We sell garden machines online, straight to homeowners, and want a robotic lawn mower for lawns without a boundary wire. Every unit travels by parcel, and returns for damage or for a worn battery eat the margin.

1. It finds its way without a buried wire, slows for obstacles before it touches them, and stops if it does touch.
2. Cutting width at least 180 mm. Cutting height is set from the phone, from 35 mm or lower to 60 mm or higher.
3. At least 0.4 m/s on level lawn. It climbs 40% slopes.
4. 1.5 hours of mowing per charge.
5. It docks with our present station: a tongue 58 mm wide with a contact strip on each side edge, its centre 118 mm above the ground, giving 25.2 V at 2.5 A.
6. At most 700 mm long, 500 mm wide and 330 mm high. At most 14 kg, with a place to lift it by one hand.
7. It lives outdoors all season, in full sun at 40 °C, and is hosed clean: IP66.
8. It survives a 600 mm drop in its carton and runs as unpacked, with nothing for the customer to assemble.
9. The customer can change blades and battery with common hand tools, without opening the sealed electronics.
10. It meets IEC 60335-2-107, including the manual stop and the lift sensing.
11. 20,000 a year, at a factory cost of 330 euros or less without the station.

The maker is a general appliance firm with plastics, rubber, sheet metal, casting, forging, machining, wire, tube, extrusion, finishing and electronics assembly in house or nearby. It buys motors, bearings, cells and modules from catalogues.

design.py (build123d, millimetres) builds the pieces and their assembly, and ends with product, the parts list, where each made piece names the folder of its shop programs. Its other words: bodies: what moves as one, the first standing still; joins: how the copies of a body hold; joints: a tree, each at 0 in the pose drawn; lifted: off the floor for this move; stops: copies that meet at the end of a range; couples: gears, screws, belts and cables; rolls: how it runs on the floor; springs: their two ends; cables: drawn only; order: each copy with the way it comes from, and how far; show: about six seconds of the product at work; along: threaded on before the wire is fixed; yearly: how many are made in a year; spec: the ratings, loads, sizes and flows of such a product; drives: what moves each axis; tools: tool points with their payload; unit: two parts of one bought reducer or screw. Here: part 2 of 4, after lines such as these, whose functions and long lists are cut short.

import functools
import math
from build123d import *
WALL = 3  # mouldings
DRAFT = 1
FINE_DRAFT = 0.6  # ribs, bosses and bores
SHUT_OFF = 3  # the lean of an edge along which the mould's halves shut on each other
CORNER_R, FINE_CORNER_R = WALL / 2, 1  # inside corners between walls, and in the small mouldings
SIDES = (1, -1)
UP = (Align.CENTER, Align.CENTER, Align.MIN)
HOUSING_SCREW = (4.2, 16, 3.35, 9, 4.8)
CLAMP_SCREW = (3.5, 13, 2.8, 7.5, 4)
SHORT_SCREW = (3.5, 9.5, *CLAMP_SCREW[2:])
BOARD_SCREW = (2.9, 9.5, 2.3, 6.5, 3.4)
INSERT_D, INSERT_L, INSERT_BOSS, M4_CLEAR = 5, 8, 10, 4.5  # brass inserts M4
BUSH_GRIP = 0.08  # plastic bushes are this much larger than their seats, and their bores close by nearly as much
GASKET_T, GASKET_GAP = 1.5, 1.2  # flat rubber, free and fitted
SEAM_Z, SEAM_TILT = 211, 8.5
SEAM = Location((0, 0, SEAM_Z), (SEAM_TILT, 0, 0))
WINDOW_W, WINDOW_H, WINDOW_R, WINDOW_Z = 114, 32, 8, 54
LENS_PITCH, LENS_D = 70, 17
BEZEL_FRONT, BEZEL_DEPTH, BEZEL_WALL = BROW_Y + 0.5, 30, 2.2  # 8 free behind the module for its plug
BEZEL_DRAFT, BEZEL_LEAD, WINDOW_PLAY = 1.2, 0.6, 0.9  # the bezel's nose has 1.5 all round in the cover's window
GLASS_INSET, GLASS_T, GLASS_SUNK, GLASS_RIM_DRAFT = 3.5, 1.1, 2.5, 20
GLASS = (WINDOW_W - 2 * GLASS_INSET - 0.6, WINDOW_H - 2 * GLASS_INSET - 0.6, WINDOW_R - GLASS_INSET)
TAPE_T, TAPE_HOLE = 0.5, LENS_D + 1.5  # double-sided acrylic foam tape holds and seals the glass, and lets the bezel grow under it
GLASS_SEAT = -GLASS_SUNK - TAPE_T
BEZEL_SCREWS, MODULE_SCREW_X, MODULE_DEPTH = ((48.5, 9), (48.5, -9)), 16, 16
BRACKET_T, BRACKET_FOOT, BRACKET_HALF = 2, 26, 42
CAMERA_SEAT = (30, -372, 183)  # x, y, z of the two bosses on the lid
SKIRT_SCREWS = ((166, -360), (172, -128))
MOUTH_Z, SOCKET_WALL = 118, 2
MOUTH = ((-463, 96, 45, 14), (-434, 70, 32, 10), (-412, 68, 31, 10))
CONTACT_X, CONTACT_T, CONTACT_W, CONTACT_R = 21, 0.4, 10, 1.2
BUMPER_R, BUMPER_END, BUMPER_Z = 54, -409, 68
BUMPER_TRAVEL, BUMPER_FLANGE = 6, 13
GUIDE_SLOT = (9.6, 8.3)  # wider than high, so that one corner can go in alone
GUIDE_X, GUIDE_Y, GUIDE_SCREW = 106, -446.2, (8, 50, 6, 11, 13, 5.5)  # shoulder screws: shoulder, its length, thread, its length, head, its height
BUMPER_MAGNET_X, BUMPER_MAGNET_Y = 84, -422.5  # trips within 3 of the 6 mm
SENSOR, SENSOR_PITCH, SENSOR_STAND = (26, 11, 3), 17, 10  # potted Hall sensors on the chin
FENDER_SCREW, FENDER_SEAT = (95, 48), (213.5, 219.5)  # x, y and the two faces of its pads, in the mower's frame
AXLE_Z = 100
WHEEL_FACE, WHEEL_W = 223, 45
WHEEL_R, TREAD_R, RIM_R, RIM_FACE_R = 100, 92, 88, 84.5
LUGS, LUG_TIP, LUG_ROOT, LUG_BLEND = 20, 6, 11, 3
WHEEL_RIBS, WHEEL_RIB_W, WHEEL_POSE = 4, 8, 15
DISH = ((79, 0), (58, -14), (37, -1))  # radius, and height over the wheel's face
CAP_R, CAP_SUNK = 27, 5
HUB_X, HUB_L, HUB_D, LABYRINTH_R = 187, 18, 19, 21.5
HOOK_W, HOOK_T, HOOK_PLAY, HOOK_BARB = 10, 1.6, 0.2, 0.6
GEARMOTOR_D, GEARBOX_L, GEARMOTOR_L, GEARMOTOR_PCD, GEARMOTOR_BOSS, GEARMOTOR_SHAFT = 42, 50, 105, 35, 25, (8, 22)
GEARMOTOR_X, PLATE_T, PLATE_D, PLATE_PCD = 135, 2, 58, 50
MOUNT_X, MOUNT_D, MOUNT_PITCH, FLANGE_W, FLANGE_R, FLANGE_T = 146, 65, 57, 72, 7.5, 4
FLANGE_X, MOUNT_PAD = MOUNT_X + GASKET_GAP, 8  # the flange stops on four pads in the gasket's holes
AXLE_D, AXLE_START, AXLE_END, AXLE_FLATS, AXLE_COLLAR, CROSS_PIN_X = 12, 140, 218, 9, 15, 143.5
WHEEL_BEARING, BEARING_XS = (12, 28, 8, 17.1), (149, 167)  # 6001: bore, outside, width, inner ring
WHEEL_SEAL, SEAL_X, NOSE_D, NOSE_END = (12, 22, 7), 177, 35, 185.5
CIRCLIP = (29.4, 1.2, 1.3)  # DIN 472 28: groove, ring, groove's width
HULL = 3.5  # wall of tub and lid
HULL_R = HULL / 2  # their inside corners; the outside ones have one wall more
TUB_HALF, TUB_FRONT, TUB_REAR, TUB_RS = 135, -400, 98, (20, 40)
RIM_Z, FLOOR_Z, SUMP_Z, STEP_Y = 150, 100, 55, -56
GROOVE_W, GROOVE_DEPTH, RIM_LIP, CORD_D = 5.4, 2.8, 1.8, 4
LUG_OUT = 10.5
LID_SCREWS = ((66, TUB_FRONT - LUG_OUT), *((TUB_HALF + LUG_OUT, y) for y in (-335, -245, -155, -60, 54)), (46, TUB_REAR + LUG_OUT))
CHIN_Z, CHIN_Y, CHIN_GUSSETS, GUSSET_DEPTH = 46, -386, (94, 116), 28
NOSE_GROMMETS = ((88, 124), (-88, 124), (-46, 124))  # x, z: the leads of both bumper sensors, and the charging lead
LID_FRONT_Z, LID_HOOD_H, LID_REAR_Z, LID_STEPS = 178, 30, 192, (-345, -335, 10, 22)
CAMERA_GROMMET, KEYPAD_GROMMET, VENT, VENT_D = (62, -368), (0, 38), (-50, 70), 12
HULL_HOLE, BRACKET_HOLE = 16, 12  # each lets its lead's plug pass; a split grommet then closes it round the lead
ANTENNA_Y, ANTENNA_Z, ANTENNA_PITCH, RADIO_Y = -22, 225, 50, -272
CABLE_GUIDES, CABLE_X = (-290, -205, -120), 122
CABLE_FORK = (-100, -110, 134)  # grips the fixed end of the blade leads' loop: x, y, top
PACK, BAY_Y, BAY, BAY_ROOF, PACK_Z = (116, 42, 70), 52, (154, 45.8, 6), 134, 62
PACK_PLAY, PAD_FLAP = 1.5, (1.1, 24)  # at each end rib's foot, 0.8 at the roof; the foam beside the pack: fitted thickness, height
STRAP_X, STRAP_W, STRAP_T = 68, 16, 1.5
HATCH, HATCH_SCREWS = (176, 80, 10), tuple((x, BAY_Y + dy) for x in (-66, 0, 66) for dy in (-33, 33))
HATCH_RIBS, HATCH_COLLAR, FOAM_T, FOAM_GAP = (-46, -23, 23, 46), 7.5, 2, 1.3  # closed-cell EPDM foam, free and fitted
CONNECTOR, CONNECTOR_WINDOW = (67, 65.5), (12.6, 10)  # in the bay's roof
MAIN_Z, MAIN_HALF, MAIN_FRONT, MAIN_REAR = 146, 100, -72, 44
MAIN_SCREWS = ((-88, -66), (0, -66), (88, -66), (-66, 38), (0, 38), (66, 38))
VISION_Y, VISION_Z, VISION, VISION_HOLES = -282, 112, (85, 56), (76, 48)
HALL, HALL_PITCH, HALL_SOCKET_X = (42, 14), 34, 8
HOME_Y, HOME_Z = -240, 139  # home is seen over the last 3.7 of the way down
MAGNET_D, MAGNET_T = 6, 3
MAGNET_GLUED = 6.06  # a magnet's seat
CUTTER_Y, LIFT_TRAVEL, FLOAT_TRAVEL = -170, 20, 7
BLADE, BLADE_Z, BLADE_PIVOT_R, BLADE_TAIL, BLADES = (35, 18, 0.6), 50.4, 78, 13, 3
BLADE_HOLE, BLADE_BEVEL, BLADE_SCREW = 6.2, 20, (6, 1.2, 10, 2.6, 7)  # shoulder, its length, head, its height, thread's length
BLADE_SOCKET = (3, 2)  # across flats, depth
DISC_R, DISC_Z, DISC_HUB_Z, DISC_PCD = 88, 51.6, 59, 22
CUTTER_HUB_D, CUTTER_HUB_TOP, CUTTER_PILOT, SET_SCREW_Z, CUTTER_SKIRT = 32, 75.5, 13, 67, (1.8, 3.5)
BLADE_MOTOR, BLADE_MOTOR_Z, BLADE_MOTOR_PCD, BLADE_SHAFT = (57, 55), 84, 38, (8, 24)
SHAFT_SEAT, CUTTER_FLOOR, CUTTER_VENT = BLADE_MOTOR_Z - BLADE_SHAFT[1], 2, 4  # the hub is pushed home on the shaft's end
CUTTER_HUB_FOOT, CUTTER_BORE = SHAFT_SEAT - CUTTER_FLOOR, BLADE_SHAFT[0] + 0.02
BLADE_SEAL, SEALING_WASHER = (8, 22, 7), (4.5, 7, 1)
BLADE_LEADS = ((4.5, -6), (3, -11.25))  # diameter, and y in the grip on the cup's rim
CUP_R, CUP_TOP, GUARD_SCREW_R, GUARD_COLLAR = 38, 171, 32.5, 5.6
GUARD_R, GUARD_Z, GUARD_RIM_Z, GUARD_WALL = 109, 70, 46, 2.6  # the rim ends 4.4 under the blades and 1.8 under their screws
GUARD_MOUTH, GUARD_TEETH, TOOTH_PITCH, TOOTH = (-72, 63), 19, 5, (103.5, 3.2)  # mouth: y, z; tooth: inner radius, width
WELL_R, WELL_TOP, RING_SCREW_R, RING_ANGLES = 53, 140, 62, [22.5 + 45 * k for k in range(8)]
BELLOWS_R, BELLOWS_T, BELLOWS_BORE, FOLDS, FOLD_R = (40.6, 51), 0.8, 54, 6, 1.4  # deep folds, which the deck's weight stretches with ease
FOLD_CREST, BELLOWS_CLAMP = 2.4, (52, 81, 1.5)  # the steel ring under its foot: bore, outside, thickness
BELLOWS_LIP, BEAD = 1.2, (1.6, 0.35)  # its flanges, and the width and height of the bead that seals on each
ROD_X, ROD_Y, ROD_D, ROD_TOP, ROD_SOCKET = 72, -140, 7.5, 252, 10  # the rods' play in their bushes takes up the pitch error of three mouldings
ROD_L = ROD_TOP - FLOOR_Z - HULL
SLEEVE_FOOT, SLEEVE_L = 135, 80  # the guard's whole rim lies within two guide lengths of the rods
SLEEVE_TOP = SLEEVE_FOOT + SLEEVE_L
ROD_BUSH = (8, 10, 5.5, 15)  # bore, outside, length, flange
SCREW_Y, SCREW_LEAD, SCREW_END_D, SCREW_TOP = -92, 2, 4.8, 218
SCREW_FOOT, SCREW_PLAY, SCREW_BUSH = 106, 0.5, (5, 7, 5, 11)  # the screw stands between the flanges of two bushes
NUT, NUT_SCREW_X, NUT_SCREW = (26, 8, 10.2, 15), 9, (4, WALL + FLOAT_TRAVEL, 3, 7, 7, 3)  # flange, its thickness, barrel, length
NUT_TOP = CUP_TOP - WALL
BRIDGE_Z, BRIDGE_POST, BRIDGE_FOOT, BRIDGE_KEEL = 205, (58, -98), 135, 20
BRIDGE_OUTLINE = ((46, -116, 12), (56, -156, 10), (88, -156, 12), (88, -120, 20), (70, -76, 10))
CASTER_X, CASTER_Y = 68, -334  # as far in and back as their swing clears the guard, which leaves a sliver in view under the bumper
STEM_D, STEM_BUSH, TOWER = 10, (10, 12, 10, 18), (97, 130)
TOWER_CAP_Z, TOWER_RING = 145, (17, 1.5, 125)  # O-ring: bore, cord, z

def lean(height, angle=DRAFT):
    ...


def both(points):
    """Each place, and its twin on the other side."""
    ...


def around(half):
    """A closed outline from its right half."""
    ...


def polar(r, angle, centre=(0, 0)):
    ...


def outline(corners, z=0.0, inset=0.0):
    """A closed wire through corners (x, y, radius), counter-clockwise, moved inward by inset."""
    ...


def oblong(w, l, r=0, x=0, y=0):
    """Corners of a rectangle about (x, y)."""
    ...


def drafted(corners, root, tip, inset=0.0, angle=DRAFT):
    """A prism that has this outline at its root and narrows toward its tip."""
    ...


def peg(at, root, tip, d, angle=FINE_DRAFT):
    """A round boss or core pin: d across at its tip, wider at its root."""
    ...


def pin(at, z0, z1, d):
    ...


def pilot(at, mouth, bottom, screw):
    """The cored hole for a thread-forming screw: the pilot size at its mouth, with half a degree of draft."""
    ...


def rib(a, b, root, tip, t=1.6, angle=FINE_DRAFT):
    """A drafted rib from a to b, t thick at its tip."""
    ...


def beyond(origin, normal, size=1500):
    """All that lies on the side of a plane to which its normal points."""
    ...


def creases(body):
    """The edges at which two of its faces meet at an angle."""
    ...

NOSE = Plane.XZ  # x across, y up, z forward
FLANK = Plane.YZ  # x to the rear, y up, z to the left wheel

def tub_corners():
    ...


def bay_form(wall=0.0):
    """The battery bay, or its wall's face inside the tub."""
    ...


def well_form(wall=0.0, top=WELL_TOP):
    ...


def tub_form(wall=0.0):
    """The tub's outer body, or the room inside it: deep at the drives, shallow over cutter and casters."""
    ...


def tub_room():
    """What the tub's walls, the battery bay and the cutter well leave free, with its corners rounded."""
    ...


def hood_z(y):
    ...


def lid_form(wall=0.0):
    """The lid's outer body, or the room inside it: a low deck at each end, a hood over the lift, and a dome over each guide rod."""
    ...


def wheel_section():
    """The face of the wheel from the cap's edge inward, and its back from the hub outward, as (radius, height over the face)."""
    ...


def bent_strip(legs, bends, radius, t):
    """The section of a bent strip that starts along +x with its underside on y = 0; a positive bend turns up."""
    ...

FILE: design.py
def make_camera_bezel():
    """Its front lies on z = 0 and looks along +z."""
    shape, mask = oblong(WINDOW_W, WINDOW_H, WINDOW_R), GLASS_SEAT - 2
    room = drafted(shape, -BEZEL_DEPTH, mask, BEZEL_WALL, FINE_DRAFT)
    with BuildPart() as bezel:
        add(drafted(shape, -BEZEL_DEPTH, 0, angle=BEZEL_DRAFT))
        chamfer(bezel.edges().group_by(Axis.Z)[-1], BEZEL_LEAD)
        add(room.fillet(FINE_CORNER_R, room.edges().group_by(Axis.Z)[-1]), mode=Mode.SUBTRACT)
        add(drafted(shape, GLASS_SEAT, 1, GLASS_INSET - 0.3 + lean(TAPE_T, GLASS_RIM_DRAFT), -GLASS_RIM_DRAFT), mode=Mode.SUBTRACT)
        add([peg(at, mask, -BEZEL_DEPTH, BOARD_SCREW[3]) for at in both(BEZEL_SCREWS)])
        add([rib((x, y), (x, math.copysign(WINDOW_H / 2 - 1.2, y)), mask, -BEZEL_DEPTH, 2) for x, y in both(BEZEL_SCREWS)])
        add([peg(at, mask, -MODULE_DEPTH, BOARD_SCREW[3] - 0.5) for at in both([(MODULE_SCREW_X, 0)])])
        # Ribs that stand proud inside the gasket: the bracket stops on them
        stops = [((x, y * 10.8), (x, y * 14.6)) for x in (-40, -8, 8, 40) for y in SIDES] + [((side * 50.5, 0), (side * 55.6, 0)) for side in SIDES]
        proud = drafted(camera_gasket_hole(), -BEZEL_DEPTH + 0.1, -BEZEL_DEPTH - GASKET_GAP, 0.2, 3) + drafted(shape, mask, -BEZEL_DEPTH, angle=0)
        add([rib(a, b, mask, -BEZEL_DEPTH - GASKET_GAP) & proud for a, b in stops])
        add([pilot(at, -BEZEL_DEPTH, mask - 4, BOARD_SCREW) for at in both(BEZEL_SCREWS)], mode=Mode.SUBTRACT)
        add([pilot(at, -MODULE_DEPTH, mask, BOARD_SCREW) for at in both([(MODULE_SCREW_X, 0)])], mode=Mode.SUBTRACT)
        add([pin(at, mask - 1, 0, LENS_D + 0.6) for at in both([(LENS_PITCH / 2, 0)])], mode=Mode.SUBTRACT)
    return bezel.part


def make_window_tape():
    with BuildPart() as tape:
        with BuildSketch():
            RectangleRounded(*GLASS)
            with Locations(*both([(LENS_PITCH / 2, 0)])):
                Circle(TAPE_HOLE / 2, mode=Mode.SUBTRACT)
        extrude(amount=TAPE_T)
    return tape.part


def camera_gasket_hole():
    (x, y), (w, h) = BEZEL_SCREWS[0], (WINDOW_W / 2 - 3.2, WINDOW_H / 2 - 3.2)
    return around([(x - 5, -h, 1), (x - 5, 4.2 - y, 1), (w, 4.2 - y, 1), (w, y - 4.2, 1), (x - 5, y - 4.2, 1), (x - 5, h, 1)])


def make_camera_gasket():
    with BuildPart() as gasket:
        with BuildSketch():
            RectangleRounded(WINDOW_W, WINDOW_H, WINDOW_R)
            add(Face(outline(camera_gasket_hole())), mode=Mode.SUBTRACT)
            with Locations(*both(BEZEL_SCREWS)):
                Circle(1.6, mode=Mode.SUBTRACT)
        extrude(amount=GASKET_T)
    return gasket.part


# The bracket is drawn from the middle of the plate's front face: y runs down the plate, z to the rear
BRACKET_PLACE = SEAM * Location((0, BEZEL_FRONT + BEZEL_DEPTH + GASKET_GAP, WINDOW_Z), (-90, 0, 0))
BRACKET_BEND = 90 - SEAM_TILT
BRACKET_LEG = (BRACKET_PLACE.position.Z - CAMERA_SEAT[2]) / math.cos(math.radians(SEAM_TILT)) - 2 * BRACKET_T * math.tan(math.radians(BRACKET_BEND / 2))


def make_camera_bracket():
    with BuildPart() as bracket:
        with BuildSketch():
            RectangleRounded(WINDOW_W, WINDOW_H, WINDOW_R)
            with Locations(*both(BEZEL_SCREWS)):
                Circle(BOARD_SCREW[4] / 2, mode=Mode.SUBTRACT)
        extrude(amount=BRACKET_T)
        with BuildSketch(Plane.YZ):
            add(bent_strip((BRACKET_LEG, BRACKET_FOOT), (BRACKET_BEND,), BRACKET_T, BRACKET_T))
        extrude(amount=BRACKET_HALF, both=True)
        Cylinder(BRACKET_HOLE / 2, 3 * BRACKET_T, mode=Mode.SUBTRACT)
        add([BRACKET_PLACE.inverse() * pin(at, CAMERA_SEAT[2] - 1, CAMERA_SEAT[2] + 3, HOUSING_SCREW[4]) for at in both([CAMERA_SEAT[:2]])], mode=Mode.SUBTRACT)
    return bracket.part


def wheel_shell(grow=0.0):
    """The dish with its hub ring and pocket; the wheel's face lies on z = 0 and looks along +z."""
    face, back = wheel_section()
    inner = [(r + dr, z - WALL) for (r, z), dr in zip(DISH, (1.5, 0, -1.5))]
    with BuildPart() as shell:
        with BuildSketch(Plane.XZ):
            with BuildLine():
                Polyline(inner[0], (RIM_R - WALL - 0.4, -WALL - 3), (RIM_R - WALL, WALL - WHEEL_W), (RIM_R, WALL - WHEEL_W), (RIM_R - 0.4, -WALL),
                    (RIM_FACE_R, -WALL), (RIM_FACE_R - 0.1, -0.6), (RIM_FACE_R - 0.7, 0), DISH[0])
                ThreePointArc(*DISH)
                Polyline(DISH[2], *face, *back, inner[2])
                ThreePointArc(*inner[::-1])
            make_face()
        revolve(axis=Axis.Z)
    return shell.part


def wheel_spoke(half, top):
    """A rib across the dish: a shallow arc, half wide to each side."""
    (outer, _), (middle, _), (inner, _) = DISH
    with BuildPart() as spoke:
        with BuildSketch(Plane.XZ):
            with BuildLine():
                ThreePointArc((outer - 1, top - 1.5), (middle, top - 4), (inner - 1, top - 1.2))
                Polyline((inner - 1, top - 1.2), (inner - 1, -25), (outer - 1, -25), (outer - 1, top - 1.5))
            make_face()
        extrude(amount=12, both=True)
        add(drafted(oblong(120, 2 * half, 0, middle, 0), 0, -25, angle=-6), mode=Mode.INTERSECT)
    return spoke.part


def wheel_back():
    """All that lies behind the middle of the dish's wall."""
    with BuildPart() as back:
        with BuildSketch(Plane.XZ):
            with BuildLine():
                middle = [(r + dr, z - WALL / 2) for (r, z), dr in zip(DISH, (0.7, 0, -0.7))]
                floor = HUB_X + HUB_L - WHEEL_FACE - WALL / 2
                ThreePointArc(*middle)
                Polyline(middle[2], (CAP_R + 2.4, -CAP_SUNK - 1), (CAP_R + 2.1, floor), (0, floor), (0, -WHEEL_W - 5), (RIM_R - 1.5, -WHEEL_W - 5),
                    (RIM_R - 1.9, -WALL - 1.5), middle[0])
            make_face()
        revolve(axis=Axis.Z)
    return back.part


def flatted(d, across, z0, z1):
    return pin((0, 0), z0, z1, d) & drafted(oblong(across, 2 * d), z0, z1, angle=0)


def make_wheel():
    floor, foot = HUB_X + HUB_L - WHEEL_FACE, HUB_X - WHEEL_FACE
    with BuildPart() as wheel:
        add(wheel_shell())
        with PolarLocations(0, WHEEL_RIBS):
            add(wheel_spoke(WHEEL_RIB_W / 2, 0) - wheel_back())
        with PolarLocations(0, WHEEL_RIBS):
            add(wheel_spoke(WHEEL_RIB_W / 2 - 2.4, -WALL), mode=Mode.SUBTRACT)
        # Behind the dish: hub, labyrinth ring round the drive housing, and ribs
        add(peg((0, 0), floor - 1, foot, HUB_D))
        add(peg((0, 0), floor - 1, 1 - WHEEL_W, 2 * LABYRINTH_R + 2) - peg((0, 0), -WHEEL_W, floor, 2 * LABYRINTH_R - 2.6))
        ribs = [rib(polar(HUB_D / 2 - 1, a), polar(LABYRINTH_R, a), floor - 1, foot + 0.5) for a in range(30, 390, 60)]
        ribs += [rib(polar(LABYRINTH_R, a), polar(RIM_R, a), 0, foot + 4) & wheel_back() for a in (22.5 + 45 * k for k in range(8))]
        add(ribs)
        add(flatted(AXLE_D + 0.1, AXLE_FLATS + 0.1, foot - 1, floor + 1), mode=Mode.SUBTRACT)
        add([drafted(oblong(3.2, HOOK_W + 1, 0, side * (CAP_R - 1.8), 0), floor - WALL - 0.1, floor + 0.1, angle=0) for side in SIDES], mode=Mode.SUBTRACT)  # windows for the cap's hooks
    return wheel.part


def make_tyre():
    middle = -WHEEL_W / 2
    flank = [(TREAD_R - 2.8, -LUG_ROOT - 1.5, 0), (TREAD_R + 0.6, -LUG_ROOT / 2, LUG_BLEND), (WHEEL_R, -LUG_TIP / 2, 1)]
    lug = [*flank, *((r, -y, blend) for r, y, blend in reversed(flank))]
    with BuildPart() as tyre:
        with BuildSketch(Plane.XZ):
            Polygon((RIM_FACE_R, 0), (RIM_FACE_R, -WALL), (RIM_R - 0.4, -WALL), (RIM_R, WALL - WHEEL_W), (RIM_R - WALL, WALL - WHEEL_W),
                (RIM_R - WALL, -WHEEL_W), (TREAD_R - 0.4, -WHEEL_W), (TREAD_R, middle), (TREAD_R - 0.4, 0), align=None)
        revolve(axis=Axis.Z)
        with PolarLocations(0, LUGS, -WHEEL_POSE):
            add(drafted(lug, middle, 0))
        with PolarLocations(0, LUGS, 180 / LUGS - WHEEL_POSE):
            add(drafted(lug, middle, -WHEEL_W))
    return tyre.part


def make_wheel_cap():
    floor, rim = HUB_X + HUB_L - WHEEL_FACE, -2.2
    with BuildPart() as cap:
        with BuildSketch(Plane.XZ):
            with BuildLine():
                TangentArc((0, 0.5), (CAP_R - 1.5, -0.7), tangent=(1, 0))
                Polyline((CAP_R - 1.5, -0.7), (CAP_R - 0.2, rim), (CAP_R, floor), (CAP_R - 1.8, floor), (CAP_R - 2.2, rim - 0.6))
                TangentArc((0, -1.6), (CAP_R - 2.2, rim - 0.6), tangent=(1, 0))
                Line((0, -1.6), (0, 0.5))
            make_face()
            fillet(vertices().sort_by_distance((CAP_R - 2.2, rim - 0.6))[0], FINE_CORNER_R)
        revolve(axis=Axis.Z)
        # Two hooks, slit free of the skirt, catch behind the floor of the wheel's pocket; their ramps let go when the cap is prised
        edge, catch = CAP_R - 0.2 - HOOK_PLAY, floor - WALL - 0.1
        add([rib((side * (CAP_R - 5), y), (side * (CAP_R + 2), y), floor - 1, -6, 1.4) for side in SIDES for y in (HOOK_W / 2 + 0.8, -HOOK_W / 2 - 0.8)],
            mode=Mode.SUBTRACT)
        for side in SIDES:
            with BuildSketch(Plane.XZ):
                Polygon(*[(side * x, z) for x, z in ((edge - HOOK_T, floor + 1), (edge - HOOK_T + 0.2, catch - 3), (edge - 0.5, catch - 3),
                    (edge + HOOK_PLAY + HOOK_BARB, catch - 0.9), (edge + HOOK_PLAY + HOOK_BARB, catch - 0.4), (edge, catch + 0.1), (edge, floor + 1))][::side],
                    align=None)
            extrude(amount=HOOK_W / 2 - 0.5, both=True)
    return cap.part


def tub_posts():
    """Screw posts that stand in the tub: place, floor's underside, top, screw."""
    posts = [(at, FLOOR_Z if at[1] < STEP_Y else BAY_ROOF, MAIN_Z, BOARD_SCREW) for at in MAIN_SCREWS]
    posts += [(at, FLOOR_Z, VISION_Z, BOARD_SCREW) for at in VISION_SCREWS]
    posts += [(at, FLOOR_Z, HOME_Z, BOARD_SCREW) for at in HOME_SCREWS]
    posts += [(at, FLOOR_Z, TOWER_CAP_Z, BOARD_SCREW) for at in TOWER_SCREWS]
    posts += [(at, FLOOR_Z, WELL_TOP + BELLOWS_LIP, CLAMP_SCREW) for at in RING_SCREWS]
    return posts + [(at, FLOOR_Z, BRIDGE_FOOT, HOUSING_SCREW) for at in both([BRIDGE_POST])]


VISION_SCREWS = both([(VISION_HOLES[0] / 2, VISION_Y + dy * VISION_HOLES[1] / 2) for dy in SIDES])
HOME_SCREWS = both([(HALL_PITCH / 2, HOME_Y)])
TOWER_SCREWS = both([(CASTER_X + dx * HALL_PITCH / 2, CASTER_Y) for dx in SIDES])
RING_SCREWS = [polar(RING_SCREW_R, a, (0, CUTTER_Y)) for a in RING_ANGLES]
COLLAR_ANGLES = range(0, 360, 45)  # under the motor cup: for the bellows clamp and for the guard, in turn
COLLARS = [polar(GUARD_SCREW_R, a) for a in COLLAR_ANGLES]
CLAMP_SCREWS, GUARD_SCREWS = COLLARS[::2], COLLARS[1::2]
DISC_SCREWS = [polar(DISC_PCD / 2, a) for a in range(60, 360, 120)]
MOUNT_SCREWS = [(a * MOUNT_PITCH / 2, b * MOUNT_PITCH / 2) for a in SIDES for b in SIDES]
SENSOR_SCREWS = both([(BUMPER_MAGNET_X, BUMPER_Z + dz * SENSOR_PITCH / 2) for dz in SIDES])
RODS, CASTERS = both([(ROD_X, ROD_Y)]), both([(CASTER_X, CASTER_Y)])
FLANKS = [Plane((0, 0, AXLE_Z), x_dir=(0, side, 0), z_dir=(side, 0, 0)) for side in SIDES]  # z runs out along each axle


def chin_y(z, wall=0.0):
    """The front face of the tub and its chin at a height, or the chin's rear face."""
    return TUB_FRONT + lean(RIM_Z - z, FINE_DRAFT) + (wall and wall + 2 * lean(z - CHIN_Z, FINE_DRAFT) - 0.6)


def rim_plate(z0, z1):
    """The flange round the tub's rim with its screw lugs; the lid has the same."""
    lugs = [drafted(oblong(HOUSING_SCREW[3] + 2, 2 * LUG_OUT + 11, 5.4, x, y + math.copysign(LUG_OUT, -y)) if abs(x) < TUB_HALF else oblong(2 * LUG_OUT + 11,
        HOUSING_SCREW[3] + 2, 5.4, x - math.copysign(LUG_OUT, x), y), z0, z1, angle=0) for x, y in both(LID_SCREWS)]
    return drafted(tub_corners(), z0, z1, -GROOVE_W - RIM_LIP, angle=0).fuse(*lugs)


def mount_bore():
    return peg((0, 0), MOUNT_X, TUB_HALF - 5, MOUNT_D - 0.3)


def nose_bores():
    """Through the tub's nose: two for the bumper's guide screws, three for grommets."""
    ends = -TUB_FRONT - 5, -GUIDE_Y
    guides = [drafted(oblong(*GUIDE_SLOT, GUIDE_SCREW[0] / 2, x, z), *ends, angle=0) for x, z in both([(GUIDE_X, BUMPER_Z)])]
    return [NOSE * bore for bore in (*guides, *(pin(at, *ends, HULL_HOLE) for at in NOSE_GROMMETS))]

def make_tub():
    flange, floor = RIM_Z - GROOVE_DEPTH - WALL, FLOOR_Z + HULL
    with BuildPart() as tub:
        add(tub_form())
        # Rim with the groove for the cord, lugs for the lid, and arms for the skirt
        add(rim_plate(flange, RIM_Z - GROOVE_DEPTH))
        fillet(tub.edges(Select.NEW).group_by(Axis.Z)[0], HULL_R)
        add(drafted(tub_corners(), flange + 1, RIM_Z, -GROOVE_W - RIM_LIP, angle=0) - drafted(tub_corners(), flange, RIM_Z + 1, -GROOVE_W, angle=0))
        add([peg(at, flange + 1, tip, HOUSING_SCREW[3]) for at in both(LID_SCREWS) for tip in (RIM_Z, RIM_Z - 16)])
        for x, y in both(SKIRT_SCREWS):
            side = math.copysign(1, x)
            reach = abs(x) + 8 - TUB_HALF - GROOVE_W - 0.5
            add(drafted(oblong(reach, 22, 1, x + side * (8 - reach / 2), y), RIM_Z - 4, RIM_Z, angle=0))
            add([rib((side * (TUB_HALF - 2), y + dy), (x + side * 6, y + dy), RIM_Z - 3.5, RIM_Z - 30, 1.6) - beyond((x + side * 6, y, RIM_Z - 6),
                (side * 0.6, 0, -1)) for dy in (-9, 9)])
        # The chin carries the bumper
        chin = drafted(tub_corners(), floor, CHIN_Z, lean(RIM_Z - floor, FINE_DRAFT), FINE_DRAFT) - drafted(tub_corners(), CHIN_Z - 1, floor + 1,
            chin_y(CHIN_Z, WALL) - TUB_FRONT, FINE_DRAFT)
        add(chin - beyond((0, CHIN_Y, CHIN_Z), (0, 1, -0.02)))
        back = chin_y(CHIN_Z, WALL)
        fillet([edge for edge in creases(tub.part) if abs(edge.center().Z - FLOOR_Z) < 0.1 and edge.center().Y < CHIN_Y], HULL_R)
        slope = beyond((0, back, CHIN_Z + 2), (0, FLOOR_Z - CHIN_Z - 2, -GUSSET_DEPTH))
        add([rib((side * x, back - 1), (side * x, back + GUSSET_DEPTH + 2), FLOOR_Z + 1, CHIN_Z + 2, 1.6) - slope for x in CHIN_GUSSETS for side in SIDES])
        # Drive mounts: a ring and four bosses on each flank
        for flank in FLANKS:
            add(flank * peg((0, 0), TUB_HALF - 2, MOUNT_X, MOUNT_D + 7))
            fillet(tub.edges(Select.NEW), HULL_R)
            add([flank * peg(at, TUB_HALF - 2, tip, d) for at in MOUNT_SCREWS for tip, d in ((MOUNT_X, INSERT_BOSS + 1), (FLANGE_X, MOUNT_PAD))])
        add(tub_room(), mode=Mode.SUBTRACT)
        for flank in FLANKS:
            add([flank * mount_bore(), *(flank * pin(at, FLANGE_X - INSERT_L - 4, FLANGE_X, INSERT_D) for at in MOUNT_SCREWS)], mode=Mode.SUBTRACT)
        # Nose: guide tubes for the bumper, bosses for its sensors and for the charging socket
        face = -chin_y(CHIN_Z) - 1
        add([NOSE * peg(at, face + 0.5, -GUIDE_Y - BUMPER_TRAVEL, GUIDE_SLOT[0] + 5) for at in both([(GUIDE_X, BUMPER_Z)])])
        add([NOSE * peg(at, face + 0.5, -TUB_FRONT + SENSOR_STAND, BOARD_SCREW[3]) for at in SENSOR_SCREWS])
        add([NOSE * peg(at, face + 0.5, -MOUTH[2][0], CLAMP_SCREW[3]) for at in both([(CONTACT_X, MOUTH_Z)])])
        add(nose_bores(), mode=Mode.SUBTRACT)
        add([NOSE * pin(at, -TUB_FRONT, face + 30, BOARD_SCREW[2]) for at in SENSOR_SCREWS], mode=Mode.SUBTRACT)
        add([NOSE * pin(at, -TUB_FRONT, face + 30, CLAMP_SCREW[2]) for at in both([(CONTACT_X, MOUTH_Z)])], mode=Mode.SUBTRACT)
        # Battery bay, cutter well, caster towers, rod sockets, the lift screw's seat, posts and ribs
        inside = [peg(at, SUMP_Z + 1, SUMP_Z + INSERT_L + 5, INSERT_BOSS) for at in HATCH_SCREWS]
        inside += [peg(at, FLOOR_Z + 1, tip, d) for at in CASTERS
            for tip, d in ((TOWER[0], STEM_BUSH[3] + 1), (TOWER_RING[2] - TOWER_RING[1] / 2, TOWER_RING[0] + 1.8), (TOWER[1], TOWER_RING[0]))]
        inside += [peg(at, FLOOR_Z + 1, floor + ROD_SOCKET, ROD_D + 5.5) for at in RODS]
        inside += [rib(a, b, floor - 1, TOWER_RING[2] - 7, 2) for x, y in CASTERS
            for a, b in (((x, y - 26), (x, y + 17)), ((x - HALL_PITCH / 2, y), (x + HALL_PITCH / 2, y)))]
        inside.append(peg((0, SCREW_Y), FLOOR_Z + 1, SCREW_FOOT + SCREW_BUSH[2] - 1, SCREW_BUSH[1] + 6.5))
        inside += [rib((side * a, SCREW_Y - dy), (side * 14, SCREW_Y + dy), floor - 1, NUT_TOP - NUT[1] - LIFT_TRAVEL, 2)
            for side in SIDES for a, dy in ((6.4, 0), (14, 5))]  # lower stops of the nut
        inside += [peg(at, under + 1, top, screw[3]) for at, under, top, screw in tub_posts()]
        inside += [rib(at, polar(WELL_R + 1, a, (0, CUTTER_Y)), floor - 1, WELL_TOP - 2, 2) for at, a in zip(RING_SCREWS, RING_ANGLES)]
        inside += [rib((-TUB_HALF + 2, y), (TUB_HALF - 2, y), floor - 1, floor + 7) for y in (CASTER_Y - 26, CASTER_Y + 17, HOME_Y, STEP_Y - 20)]
        inside += [rib((x, TUB_FRONT + 2), (x, STEP_Y - 20), floor - 1, floor + 7) for x in (-112, 112)]
        inside += [rib((x, STEP_Y + 1), (x, BAY_Y - BAY[1] / 2 - 1.5), SUMP_Z + 1, SUMP_Z + 18) for x in (-45, 45)]
        inside += [rib((x, y - 5), (x, y + 5), floor - 1, floor + 24, 2) for x, y in both([(CABLE_X - 4, y) for y in CABLE_GUIDES])]  # cables lie between these and the wall
        x, y, top = CABLE_FORK
        inside += [rib((x + dx, y - 5), (x + dx, y + 5), floor - 1, top, 2) for dx in (side * (BLADE_LEADS[0][0] / 2 + 0.95) for side in SIDES)]
        add(inside)
        add([bay_form(), well_form(0, WELL_TOP + 1)], mode=Mode.SUBTRACT)
        for x, y in both([(STRAP_X, BAY_Y)]):
            add([peg((x, y), BAY_ROOF + 1, PACK_Z, INSERT_BOSS),
                rib((math.copysign(PACK[0] / 2 + PACK_PLAY, x), y), (math.copysign(BAY[0] / 2 + 1, x), y), BAY_ROOF + 1, PACK_Z + 1, 2)])
        holes = [pin(at, PACK_Z, PACK_Z + INSERT_L + 2, INSERT_D) for at in both([(STRAP_X, BAY_Y)])]
        holes += [peg(at, BAY_ROOF + WALL + 1, PACK_Z + INSERT_L + 5, 5.5) for at in both([(STRAP_X, BAY_Y)])]
        holes += [pin(at, SUMP_Z, SUMP_Z + INSERT_L + 2, INSERT_D) for at in HATCH_SCREWS]
        holes.append(drafted(oblong(*CONNECTOR_WINDOW, 0.4, *CONNECTOR), BAY_ROOF - 0.1, BAY_ROOF + WALL + 0.1, angle=0))
        for at in CASTERS:
            holes += [pin(at, TOWER[0], TOWER[0] + STEM_BUSH[2], STEM_BUSH[1] - BUSH_GRIP),
                pin(at, TOWER[1] - STEM_BUSH[2], TOWER[1], STEM_BUSH[1] - BUSH_GRIP), peg(at, TOWER[0], TOWER[1], STEM_D + 1)]
        holes += [pin(at, floor, floor + ROD_SOCKET, ROD_D - 0.05) for at in RODS]
        holes.append(pin((0, SCREW_Y), floor, SCREW_FOOT + SCREW_BUSH[2], SCREW_BUSH[1] - BUSH_GRIP))
        for at, under, top, screw in tub_posts():
            depth = min(screw[1], top - under - 2)
            holes.append(pilot(at, top, top - depth, screw))
            if top - under > depth + 10:
                holes.append(peg(at, under, top - depth - 2.5, screw[3] - 3.4))  # cored from below
        holes += [pilot(at, RIM_Z, RIM_Z - 14.5, HOUSING_SCREW) for at in both(LID_SCREWS)]
        holes += [pin(at, RIM_Z - 4, RIM_Z, HOUSING_SCREW[4]) for at in both(SKIRT_SCREWS)]
        add(holes, mode=Mode.SUBTRACT)
    return tub.part


def make_lid():
    seat_x, seat_y, seat_z = CAMERA_SEAT
    antenna = both([(ANTENNA_PITCH / 2, ANTENNA_Y)])
    with BuildPart() as lid:
        add([lid_form(), rim_plate(RIM_Z, RIM_Z + WALL)])
        fillet(lid.faces().filter_by(Plane.XY).filter_by_position(Axis.Z, RIM_Z + 1, RIM_Z + WALL + 1)[0].inner_wires()[0].edges(), HULL_R)
        add(drafted(tub_corners(), RIM_Z, RIM_Z - 3, HULL + 0.3, 5))  # the spigot that finds the tub
        add([peg(at, LID_REAR_Z - 1, FENDER_SEAT[0], HOUSING_SCREW[3]) for at in both([FENDER_SCREW])])
        add([rib(polar(9, a, at), polar(-9, a, at), LID_REAR_Z - 1, FENDER_SEAT[0] - 6) for at in both([FENDER_SCREW]) for a in (0, 90)])
        add([peg(at, LID_FRONT_Z - 1, seat_z, HOUSING_SCREW[3] + 1) for at in both([(seat_x, seat_y)])])
        add([rib((x, seat_y - 12), (x, seat_y + 8), LID_FRONT_Z - 1, seat_z, 2) for x in (-seat_x, seat_x)])
        add(lid_form(HULL), mode=Mode.SUBTRACT)
        inside = [peg(at, LID_FRONT_Z - 1, seat_z - 17, HOUSING_SCREW[3]) for at in both([(seat_x, seat_y)])]
        inside += [peg(at, 250, ANTENNA_Z, BOARD_SCREW[3]) for at in antenna]
        inside += [rib((-TUB_HALF, y), (TUB_HALF, y), hood_z(y) + 2, hood_z(y) - 12) for y in (-305, -255, -60)]
        add([solid & lid_form(WALL / 2) for solid in inside])
        holes = [pin(at, RIM_Z, RIM_Z + WALL, HOUSING_SCREW[4]) for at in both(LID_SCREWS)]
        holes += [pilot(at, seat_z, seat_z - 15, HOUSING_SCREW) for at in both([(seat_x, seat_y)])]
        holes += [pilot(at, FENDER_SEAT[0], LID_REAR_Z, HOUSING_SCREW) for at in both([FENDER_SCREW])]
        holes += [pilot(at, ANTENNA_Z, ANTENNA_Z + 9.5, BOARD_SCREW) for at in antenna]
        holes += [pin(at, z - HULL, z, d)
            for at, z, d in ((CAMERA_GROMMET, LID_FRONT_Z, HULL_HOLE), (KEYPAD_GROMMET, LID_REAR_Z, HULL_HOLE), (VENT, LID_REAR_Z, VENT_D))]
        add(holes, mode=Mode.SUBTRACT)
    return lid.part


def hatch_corners():
    return oblong(*HATCH, 0, BAY_Y)


def make_battery_hatch():
    top = SUMP_Z - FOAM_GAP
    with BuildPart() as hatch:
        with BuildSketch(Plane.XY.offset(top)):
            add(Face(outline(hatch_corners())))
        extrude(amount=-WALL, taper=DRAFT)
        add([rib((x, BAY_Y - HATCH[1] / 2 + 3), (x, BAY_Y + HATCH[1] / 2 - 3), top - 1, top - 12, 2) for x in HATCH_RIBS])  # keep toes from the blades
        add(drafted(oblong(*BAY, 0, BAY_Y), top - 1, SUMP_Z + 2, 0.5, 3) - drafted(oblong(*BAY, 0, BAY_Y), top - 2, SUMP_Z + 3, 2.5, -3))  # spigot
        add([peg(at, top - 1, SUMP_Z, HATCH_COLLAR) for at in HATCH_SCREWS])  # the screws clamp these, not the foam
        with Locations(*[(x, y, SUMP_Z) for x, y in HATCH_SCREWS]):
            Hole(M4_CLEAR / 2)
    return hatch.part


def make_hatch_gasket():
    with BuildPart() as gasket:
        with BuildSketch():
            RectangleRounded(*HATCH)
            RectangleRounded(BAY[0] + 1, BAY[1] + 1, BAY[2], mode=Mode.SUBTRACT)
            with Locations(*[(x, y - BAY_Y) for x, y in HATCH_SCREWS]):
                Circle(HATCH_COLLAR / 2 + 0.1, mode=Mode.SUBTRACT)
        extrude(amount=FOAM_T)
    return gasket.part


def make_battery_strap():
    with BuildPart() as strap:
        with BuildSketch():
            RectangleRounded(2 * STRAP_X + 12, STRAP_W, 4)
            with Locations(*both([(STRAP_X, 0)])):
                Circle(M4_CLEAR / 2, mode=Mode.SUBTRACT)
        extrude(amount=STRAP_T)
    return strap.part


PLATE_SEAT, PLATE_SCREWS, PLATE_TAP = GEARMOTOR_X + PLATE_T, [polar(PLATE_PCD / 2, a) for a in range(0, 360, 90)], 7.5
GROOVE_X, SHOULDER_X, SEAL_END = BEARING_XS[0] - CIRCLIP[2], BEARING_XS[1] + WHEEL_BEARING[2], SEAL_X + WHEEL_SEAL[2]
BEARING_SEAT, NOSE_BORE = WHEEL_BEARING[1] + 0.01, 16  # H7: the outer rings slide in by hand, so no force passes through the balls
HOUSING_BORE = ((BEARING_SEAT / 2 + 0.5, GROOVE_X - 2), (BEARING_SEAT / 2, GROOVE_X - 1.5), (BEARING_SEAT / 2, SHOULDER_X),
    (WHEEL_SEAL[1] / 2 + 0.6, SHOULDER_X), (WHEEL_SEAL[1] / 2, SHOULDER_X + 1.5),
                (WHEEL_SEAL[1] / 2, SEAL_END), (NOSE_BORE / 2, SEAL_END), (NOSE_BORE / 2, NOSE_END))  # (radius, z): bearing seat and seal seat, each with its lead-in


def drive_casting():
    """z runs out along the axle, from the middle of the mower."""
    with BuildPart() as casting:
        with BuildSketch(Plane.XY.offset(FLANGE_X)):
            RectangleRounded(FLANGE_W, FLANGE_W, FLANGE_R)
        extrude(amount=FLANGE_T, taper=2)
        add([peg((0, 0), FLANGE_X + 1, SEAL_X + 1, NOSE_D - 2.2, 1.5), peg((0, 0), SEAL_X, NOSE_END, NOSE_D - 6, 2)])
        add([rib(polar(15, a), polar(33, a), FLANGE_X + 1, FLANGE_X + 26, 1.8, 2.3) - beyond((*polar(33, a), FLANGE_X + FLANGE_T + 1), (*polar(1, a), 0.75))
            for a in range(0, 360, 90)])
        # Spigot for the tub's mount, and the bosses for the motor plate
        add(peg((0, 0), FLANGE_X + 1, GEARMOTOR_X, MOUNT_D - 1.4, 1.5) - peg((0, 0), GEARMOTOR_X - 1, FLANGE_X + 2, PLATE_D - 2, 3))
        add([Rot(0, 0, a) * drafted(oblong(8.6, 6.4, 2, PLATE_PCD / 2 + 1.1, 0), PLATE_SEAT - 0.5, FLANGE_X + 1, angle=-2.5) for a in range(0, 360, 90)])
        add(peg((0, 0), FLANGE_X + 1, GROOVE_X - 2, NOSE_D - 1, 2))
        # The cored bore leaves stock for the lathe
        cores = ((GROOVE_X - 3, SHOULDER_X - 0.5, WHEEL_BEARING[1] - 2.2), (SHOULDER_X - 1, SEAL_END - 0.5, WHEEL_SEAL[1] - 1.4),
            (SEAL_END - 1, NOSE_END + 1, NOSE_BORE - 1))
        add([peg((0, 0), root, tip, d, 1.5) for root, tip, d in cores], mode=Mode.SUBTRACT)
        add([peg(at, FLANGE_X, FLANGE_X + FLANGE_T, M4_CLEAR, 2) for at in MOUNT_SCREWS], mode=Mode.SUBTRACT)
    return casting.part


def make_drive_housing():
    with BuildPart() as housing:
        add(drive_casting())
        # Bored in one chucking: pilot for the motor plate, bearing seat, circlip groove and seal seat
        with BuildSketch(Plane.XZ):
            Polygon((0, GEARMOTOR_X), (PLATE_D / 2 + 0.05, GEARMOTOR_X), (PLATE_D / 2 + 0.05, PLATE_SEAT), (HOUSING_BORE[0][0], PLATE_SEAT), *HOUSING_BORE,
                (0, NOSE_END), align=None)
        revolve(axis=Axis.Z, mode=Mode.SUBTRACT)
        add(pin((0, 0), GROOVE_X, BEARING_XS[0], CIRCLIP[0]), mode=Mode.SUBTRACT)
        add([pin(at, PLATE_SEAT, PLATE_SEAT + PLATE_TAP, 3) for at in PLATE_SCREWS], mode=Mode.SUBTRACT)  # tapped M3
        add([pin(at, PLATE_SEAT, PLATE_SEAT + PLATE_TAP + 1.5, 2.5) for at in PLATE_SCREWS], mode=Mode.SUBTRACT)
    return housing.part


def make_drive_gasket():
    with BuildPart() as gasket:
        with BuildSketch():
            RectangleRounded(FLANGE_W, FLANGE_W, FLANGE_R)
            Circle(MOUNT_D / 2, mode=Mode.SUBTRACT)
            with Locations(*MOUNT_SCREWS):
                Circle(MOUNT_PAD / 2 + 0.1, mode=Mode.SUBTRACT)
        extrude(amount=GASKET_T)
    return gasket.part


def make_motor_plate():
    with BuildPart() as plate:
        with BuildSketch():
            Circle(PLATE_D / 2 - 0.05)
            Circle(GEARMOTOR_BOSS / 2 + 0.05, mode=Mode.SUBTRACT)
            with PolarLocations(GEARMOTOR_PCD / 2, 4, 45):
                Circle(M4_CLEAR / 2, mode=Mode.SUBTRACT)
            with PolarLocations(PLATE_PCD / 2, 4):
                Circle(1.7, mode=Mode.SUBTRACT)
        extrude(amount=PLATE_T)
    return plate.part


AXLE_SEAT, AXLE_SHOULDER, AXLE_THREAD, AXLE_RELIEF = AXLE_D + 0.01, HUB_X + HUB_L - 0.1, 8, (6.2, 2.5)  # m5 under the bearings; M8 with its relief
COLLAR_XS, AXLE_BORE = (BEARING_XS[0] + WHEEL_BEARING[2], BEARING_XS[1]), (GEARMOTOR_SHAFT[0] + 0.1, GEARMOTOR_X + GEARMOTOR_SHAFT[1] + 1.5)
AXLE_OUTER = ((AXLE_THREAD / 2 - 0.8, AXLE_END), (AXLE_THREAD / 2, AXLE_END - 0.8), (AXLE_THREAD / 2, AXLE_SHOULDER), (AXLE_D / 2 - 0.5, AXLE_SHOULDER),
    (AXLE_D / 2 - 0.02, AXLE_SHOULDER - 1), (AXLE_D / 2 - 0.02, SHOULDER_X + 1),
              (AXLE_SEAT / 2, SHOULDER_X), (AXLE_SEAT / 2, COLLAR_XS[1]), (AXLE_COLLAR / 2, COLLAR_XS[1]), (AXLE_COLLAR / 2, COLLAR_XS[0]))  # (radius, z) from the thread to the collar
PIN_SLOT = 3.1


def make_wheel_axle():
    """z runs out along the axle, from the middle of the mower."""
    r, (relief, width) = AXLE_SEAT / 2, AXLE_RELIEF
    with BuildPart() as axle:
        with BuildSketch(Plane.XZ):
            Polygon((0, AXLE_START), (r - 0.5, AXLE_START), (r, AXLE_START + 0.5), (r, COLLAR_XS[0]), *AXLE_OUTER[::-1], (0, AXLE_END), align=None)
            with Locations((relief / 2, AXLE_SHOULDER)):
                Rectangle(2, width, align=(Align.MIN, Align.MIN), mode=Mode.SUBTRACT)
        revolve(axis=Axis.Z)
        add([pin((0, 0), AXLE_START, AXLE_BORE[1] + deeper, AXLE_BORE[0] - under) for deeper, under in ((0, 0), (0.5, 0.2))], mode=Mode.SUBTRACT)  # drilled and reamed
        with BuildSketch(FLANK):
            with Locations((0, AXLE_START)):
                SlotCenterToCenter(2 * (CROSS_PIN_X - AXLE_START), PIN_SLOT, rotation=90)  # for the gear motor's cross pin
        extrude(amount=AXLE_D, both=True, mode=Mode.SUBTRACT)
        with Locations(*both([(AXLE_FLATS / 2 + 5, 0, HUB_X)])):
            Box(10, 20, HUB_L + 1, align=UP, mode=Mode.SUBTRACT)  # flats for the wheel
    return axle.part


SLEEVES = both([(ROD_X, ROD_Y - CUTTER_Y)])


def cup_room(wall=0.0):
    room = peg((0, 0), CUP_TOP + 1, BLADE_MOTOR_Z - wall, 2 * (CUP_R - WALL + wall))
    return room.fillet(CORNER_R + wall, room.edges().group_by(Axis.Z)[0])


def make_motor_cup():
    """About the blade's axis, at the heights of the mower."""
    floor, plate, nut = BLADE_MOTOR_Z - WALL, CUP_TOP - WALL, (0, SCREW_Y - CUTTER_Y)
    (x, y), home, seal = SLEEVES[0], (0, HOME_Y - CUTTER_Y), BLADE_MOTOR_Z - 2 - BLADE_SEAL[2]
    with BuildPart() as cup:
        with BuildSketch(Plane.XY.offset(plate)):
            Circle(CUP_R + 8)
            add(Face(outline(around([(CUP_R - 4, -20, 0), (x + 10, y - 6, 9), (x + 10, y + 8, 9), (CUP_R + 2, nut[1] - 16, 10)]))))  # web from the sleeves to the nut
            with Locations((0, home[1] / 2)):
                SlotCenterToCenter(-home[1], MAGNET_D + 5, rotation=90)  # arm for the home magnet
            with Locations((0, nut[1] / 2)):
                RectangleRounded(30, nut[1] + 20, 8)
        extrude(amount=WALL)
        add([peg((0, 0), plate + 1, floor, 2 * CUP_R), *(peg(at, plate + WALL / 2, tip, ROD_BUSH[1] + 5) for at in SLEEVES for tip in (SLEEVE_FOOT, SLEEVE_TOP))])
        fillet(cup.edges(Select.NEW).filter_by_position(Axis.Z, plate - 0.1, CUP_TOP + 0.1), CORNER_R)
        add(peg((0, 0), floor + 1, seal - 1.5, BLADE_SEAL[1] + 4.6))
        fillet(cup.edges(Select.NEW).group_by(Axis.Z)[-1], CORNER_R)
        add(peg(home, plate + 1, plate - 3, MAGNET_D + 4))
        add([peg(at, floor + 1, floor - BELLOWS_LIP, GUARD_COLLAR) for at in COLLARS])  # the bellows clamp stops on these
        # Ribs that stay clear of the bridge, and the grip for the motor's leads
        add([rib(polar(CUP_R - 1.5, a), polar(r, a), CUP_TOP - 1, CUP_TOP + 5, 2) for angle, r in ((35, 58), (55, 60), (78, 52))
            for a in (angle, 180 - angle)])
        add([rib((math.copysign(CUP_R - 3, x), 10), (x, y), CUP_TOP - 1, CUP_TOP + 6, 2) for x, y in SLEEVES])
        (thick, first), (thin, second) = BLADE_LEADS
        add([rib((1 - CUP_R, at), (-5 - CUP_R, at), CUP_TOP - 1, CUP_TOP + 6)
            for at in (first + thick / 2 + 0.75, first - thick / 2 - 0.75, second - thin / 2 - 0.75)])
        add(cup_room(), mode=Mode.SUBTRACT)
        add([Rot(0, 0, a) * drafted(oblong(8, 7, 2.5, GUARD_SCREW_R + 0.5, 0), floor + 13, floor + 1, angle=-FINE_DRAFT) for a in COLLAR_ANGLES])
        holes = [pin((0, 0), BLADE_MOTOR_Z - 2, BLADE_MOTOR_Z, 25.1), pin((0, 0), seal, BLADE_MOTOR_Z, BLADE_SEAL[1]), pin((0, 0), seal - 2, seal, 12)]
        holes += [pin(polar(BLADE_MOTOR_PCD / 2, a), floor, BLADE_MOTOR_Z, M4_CLEAR) for a in range(0, 360, 90)]
        holes += [pilot(at, floor - BELLOWS_LIP, floor + 10.5, CLAMP_SCREW) for at in COLLARS]
        for at in SLEEVES:
            for z, way in ((SLEEVE_FOOT, 1), (SLEEVE_TOP, -1)):
                holes += [pin(at, z, z + way * (ROD_BUSH[2] - 1), ROD_BUSH[1] - BUSH_GRIP), peg(at, z, plate + WALL / 2, ROD_BUSH[0] + 0.6)]
        holes += [pin(nut, plate, CUP_TOP, NUT[2]), *(pin((x, nut[1]), plate, CUP_TOP, NUT_SCREW[0] + 0.8) for x in (-NUT_SCREW_X, NUT_SCREW_X))]
        holes.append(pin(home, plate - 3, plate - 3 + MAGNET_T, MAGNET_GLUED))
        add(holes, mode=Mode.SUBTRACT)
    return cup.part


BELLOWS_FOOT, BELLOWS_TOP = BLADE_MOTOR_Z - WALL - BELLOWS_LIP, WELL_TOP + BELLOWS_LIP


def bellows_room(off=0.0):
    """The half section of what the bellows enclose, from the cup's floor up past the well's rim, to off outside the middle of their wall."""
    low, high, foot = BLADE_MOTOR_Z - WALL + 3, WELL_TOP - 3, BELLOWS_FOOT + BELLOWS_T / 2
    crests = [(BELLOWS_R[k % 2], low + (high - low) * k / (2 * FOLDS - 1) + way * FOLD_CREST / 2, FOLD_R) for k in range(2 * FOLDS) for way in (-1, 1)]
    return Face(outline([(5, foot), (BELLOWS_R[0], foot, FOLD_R), *crests[1:-1], (BELLOWS_R[1], WELL_TOP + 5), (5, WELL_TOP + 5)], 0, -off))


def make_bellows():
    with BuildPart() as bellows:
        with BuildSketch(Plane.XZ):
            add(bellows_room(BELLOWS_T / 2))
            add(bellows_room(-BELLOWS_T / 2), mode=Mode.SUBTRACT)
            with Locations((BELLOWS_BORE / 2, 0)):
                Rectangle(WELL_R, BELLOWS_TOP, align=Align.MIN, mode=Mode.INTERSECT)
            for inner, outer, z, bead in ((BELLOWS_BORE / 2, CUP_R + 1, BELLOWS_FOOT, CUP_R - 1.3), (BELLOWS_R[1], WELL_R + WALL, WELL_TOP, WELL_R + WALL / 2)):
                with Locations((inner, z)):
                    Rectangle(outer - inner, BELLOWS_LIP, align=Align.MIN)
                with Locations((bead, z + BELLOWS_LIP)):
                    Trapezoid(*BEAD, 45, align=(Align.CENTER, Align.MIN))
        revolve(axis=Axis.Z)
        # Two ears go over posts of the tub, and turn the foot's holes to the cup's collars
        with BuildSketch(Plane.XY.offset(WELL_TOP)):
            with PolarLocations(RING_SCREW_R - 2, 2, RING_ANGLES[0]):
                SlotCenterToCenter(4, CLAMP_SCREW[3] + 4.5)
            with PolarLocations(RING_SCREW_R, 2, RING_ANGLES[0]):
                Circle(CLAMP_SCREW[3] / 2 + 0.05, mode=Mode.SUBTRACT)
        extrude(amount=BELLOWS_LIP)
        add([pin(at, BELLOWS_FOOT, BELLOWS_FOOT + BELLOWS_LIP, GUARD_COLLAR + 0.4) for at in COLLARS], mode=Mode.SUBTRACT)
    return bellows.part


def make_bellows_clamp():
    """It keeps the bellows' foot shut when the guard is taken off."""
    bore, outside, t = BELLOWS_CLAMP
    with BuildPart() as clamp:
        with BuildSketch():
            Circle(outside / 2)
            Circle(bore / 2, mode=Mode.SUBTRACT)
            with Locations(*COLLARS):
                Circle(CLAMP_SCREW[4] / 2, mode=Mode.SUBTRACT)
        extrude(amount=t)
    return clamp.part


def make_bellows_ring():
    with BuildPart() as ring:
        with BuildSketch():
            Circle(WELL_R + 7)
            with PolarLocations(RING_SCREW_R - 2, len(RING_ANGLES), RING_ANGLES[0]):
                SlotCenterToCenter(4, 10)
            Circle(BELLOWS_R[1] - 1, mode=Mode.SUBTRACT)
            with PolarLocations(RING_SCREW_R, len(RING_ANGLES), RING_ANGLES[0]):
                Circle(CLAMP_SCREW[4] / 2, mode=Mode.SUBTRACT)
        extrude(amount=WALL)
        add(peg((0, 0), 1, 6, 2 * BELLOWS_R[1] + 6) - peg((0, 0), 7, 0, 2 * BELLOWS_R[1] + 1))
    return ring.part


def guard_line(off=0.0):
    """(radius, z) of the guard's top and outside, off toward the blades."""
    top = BELLOWS_FOOT - BELLOWS_CLAMP[2]
    return [(24.5, top - off), (BELLOWS_CLAMP[1] / 2 + 2.5 - off * 0.4, top - off), (WELL_R - 2 - off * 0.4, GUARD_Z - off), (GUARD_R - 4 - off * 0.4, GUARD_Z - off),
        (GUARD_R - 0.6 - off, GUARD_Z - 3.5 - off * 0.4), (GUARD_R - off, GUARD_RIM_Z)]


def guard_section(off=0.0):
    """All that lies under that line, whose bends are rounded."""
    first, *bends, last = guard_line(off)
    outer, inner = CORNER_R + GUARD_WALL - off, CORNER_R + off
    return Face(outline([(first[0], last[1]), last, *reversed([(*bend, r) for bend, r in zip(bends, (outer, inner, outer, outer))]), first]))


def guard_mouth():
    """The front of the rim is cut away, so that the grass stands up to the blades."""
    y, z = GUARD_MOUTH
    return FLANK * drafted([(-130, 30), (y + 4, 30), (y, GUARD_RIM_Z), (y - 4.5, z, 3), (-130, z)], -130, 130, angle=0)


def make_disc_guard():
    with BuildPart() as guard:
        with BuildSketch(Plane.XZ):
            for off, mode in ((0, Mode.ADD), (GUARD_WALL, Mode.SUBTRACT)):
                add(guard_section(off), mode=mode)
        revolve(axis=Axis.Z)
        add(guard_mouth(), mode=Mode.SUBTRACT)
        # A comb across the mouth keeps fingers out, and meets a hump before the disc does
        for a in (270 + TOOTH_PITCH * (k - (GUARD_TEETH - 1) / 2) for k in range(GUARD_TEETH)):
            add([rib(polar(TOOTH[0], a), polar(GUARD_R - short, a), root, GUARD_RIM_Z, TOOTH[1]) for short, root in ((2.2, GUARD_Z - 2.3), (0.9, GUARD_MOUTH[1] + 0.5))])
        add([pin(at, GUARD_Z, BLADE_MOTOR_Z, d) for places, d in ((GUARD_SCREWS, CLAMP_SCREW[4]), (CLAMP_SCREWS, SHORT_SCREW[3])) for at in places], mode=Mode.SUBTRACT)
    return guard.part


def make_cutter_hub():
    seat, skirt = DISC_HUB_Z + WALL, CUTTER_HUB_TOP - CUTTER_SKIRT[1]
    with BuildPart() as hub:
        with BuildSketch(Plane.XZ):
            r, bore, foot = CUTTER_HUB_D / 2, CUTTER_BORE / 2, CUTTER_HUB_FOOT
            Polygon((CUTTER_VENT / 2, foot), (CUTTER_PILOT / 2 - 0.5, foot), (CUTTER_PILOT / 2, foot + 0.5), (CUTTER_PILOT / 2, seat), (r - 0.5, seat),
                (r, seat + 0.5), (r, CUTTER_HUB_TOP), (r - CUTTER_SKIRT[0], CUTTER_HUB_TOP), (r - CUTTER_SKIRT[0], skirt), (bore + 0.4, skirt),
                (bore, skirt - 0.4), (bore, SHAFT_SEAT), (CUTTER_VENT / 2, SHAFT_SEAT), align=None)
        revolve(axis=Axis.Z)
        add([pin(at, seat, skirt, 4) for at in DISC_SCREWS], mode=Mode.SUBTRACT)  # tapped M4
        add(FLANK * pin((0, SET_SCREW_Z), 0, CUTTER_HUB_D, 4), mode=Mode.SUBTRACT)  # tapped M4 for the set screw
    return hub.part


def disc_line(off=0.0):
    """(radius, z) of the disc's underside, off above it."""
    return [(CUTTER_PILOT / 2 + 0.1, DISC_HUB_Z + off), (22, DISC_HUB_Z + off), (52, DISC_Z + off), (DISC_R, DISC_Z + off)]


def make_blade_disc():
    with BuildPart() as disc:
        with BuildSketch(Plane.XZ):
            Polygon(*disc_line(), (DISC_R - 0.1, DISC_Z + 6), (DISC_R - 2, DISC_Z + 6), (DISC_R - 2.2, DISC_Z + WALL), *disc_line(WALL)[-2::-1], align=None)
        revolve(axis=Axis.Z)
        with PolarLocations(BLADE_PIVOT_R, BLADES):
            add(peg((0, 0), DISC_Z + 1, DISC_Z + INSERT_L + 3.5, INSERT_BOSS + 0.5))
        with PolarLocations(0, 2 * BLADES):
            add(rib((30, 0), (BLADE_PIVOT_R - 3, 0), DISC_Z + 1,
                DISC_Z + 8) & (peg((0, 0), DISC_Z + 1, DISC_Z + 20, 200) - Solid.make_cone(52, 22, DISC_HUB_Z - DISC_Z, Plane((0, 0, DISC_Z + 1)))))
        add([pin(polar(BLADE_PIVOT_R, 360 * k / BLADES), DISC_Z, DISC_Z + INSERT_L + 1, INSERT_D) for k in range(BLADES)], mode=Mode.SUBTRACT)
        add([pin(at, DISC_HUB_Z, DISC_HUB_Z + WALL, M4_CLEAR) for at in DISC_SCREWS], mode=Mode.SUBTRACT)
    return disc.part


def make_blade():
    length, width, t = BLADE
    with BuildPart() as blade:
        with BuildSketch(Plane.YZ.offset(-BLADE_TAIL)):
            Trapezoid(width, t, BLADE_BEVEL, align=(Align.CENTER, Align.MIN))  # both long edges are ground
        extrude(amount=length)
        Cylinder(BLADE_HOLE / 2, 2, mode=Mode.SUBTRACT)
    return blade.part


def make_blade_screw():
    """The end of its shoulder lies on z = 0, and the thread points to -z."""
    shoulder, rise, head, height, thread = BLADE_SCREW
    with BuildPart() as screw:
        with BuildSketch(Plane.XZ):
            Polygon((0, -thread), (1.5, -thread), (2, 0.5 - thread), (2, -0.8), (1.78, -0.8), (1.78, 0), (shoulder / 2, 0), (shoulder / 2, rise),
                (head / 2, rise), (head / 2, rise + height - 1), (head / 2 - 1.5, rise + height), (0, rise + height), align=None)
        revolve(axis=Axis.Z)
        with BuildSketch(Plane.XY.offset(rise + height)):
            RegularPolygon(BLADE_SOCKET[0] / 2, 6, major_radius=False)
        extrude(amount=-BLADE_SOCKET[1], mode=Mode.SUBTRACT)
    return screw.part


def make_guide_rod():
    with BuildPart() as rod:
        Cylinder(ROD_D / 2, ROD_L, align=UP)
        chamfer(rod.edges().filter_by(GeomType.CIRCLE), 0.5)
    return rod.part


def bridge_corners():
    return around(BRIDGE_OUTLINE)


def bridge_notches():
    """Gaps in the bridge's rim, for the ribs of the deck's sleeves."""
    return [drafted(oblong(16, 16, 0, side * (ROD_X - 16), ROD_Y - 8), BRIDGE_Z, BRIDGE_Z - 5, angle=-SHUT_OFF) for side in SIDES]
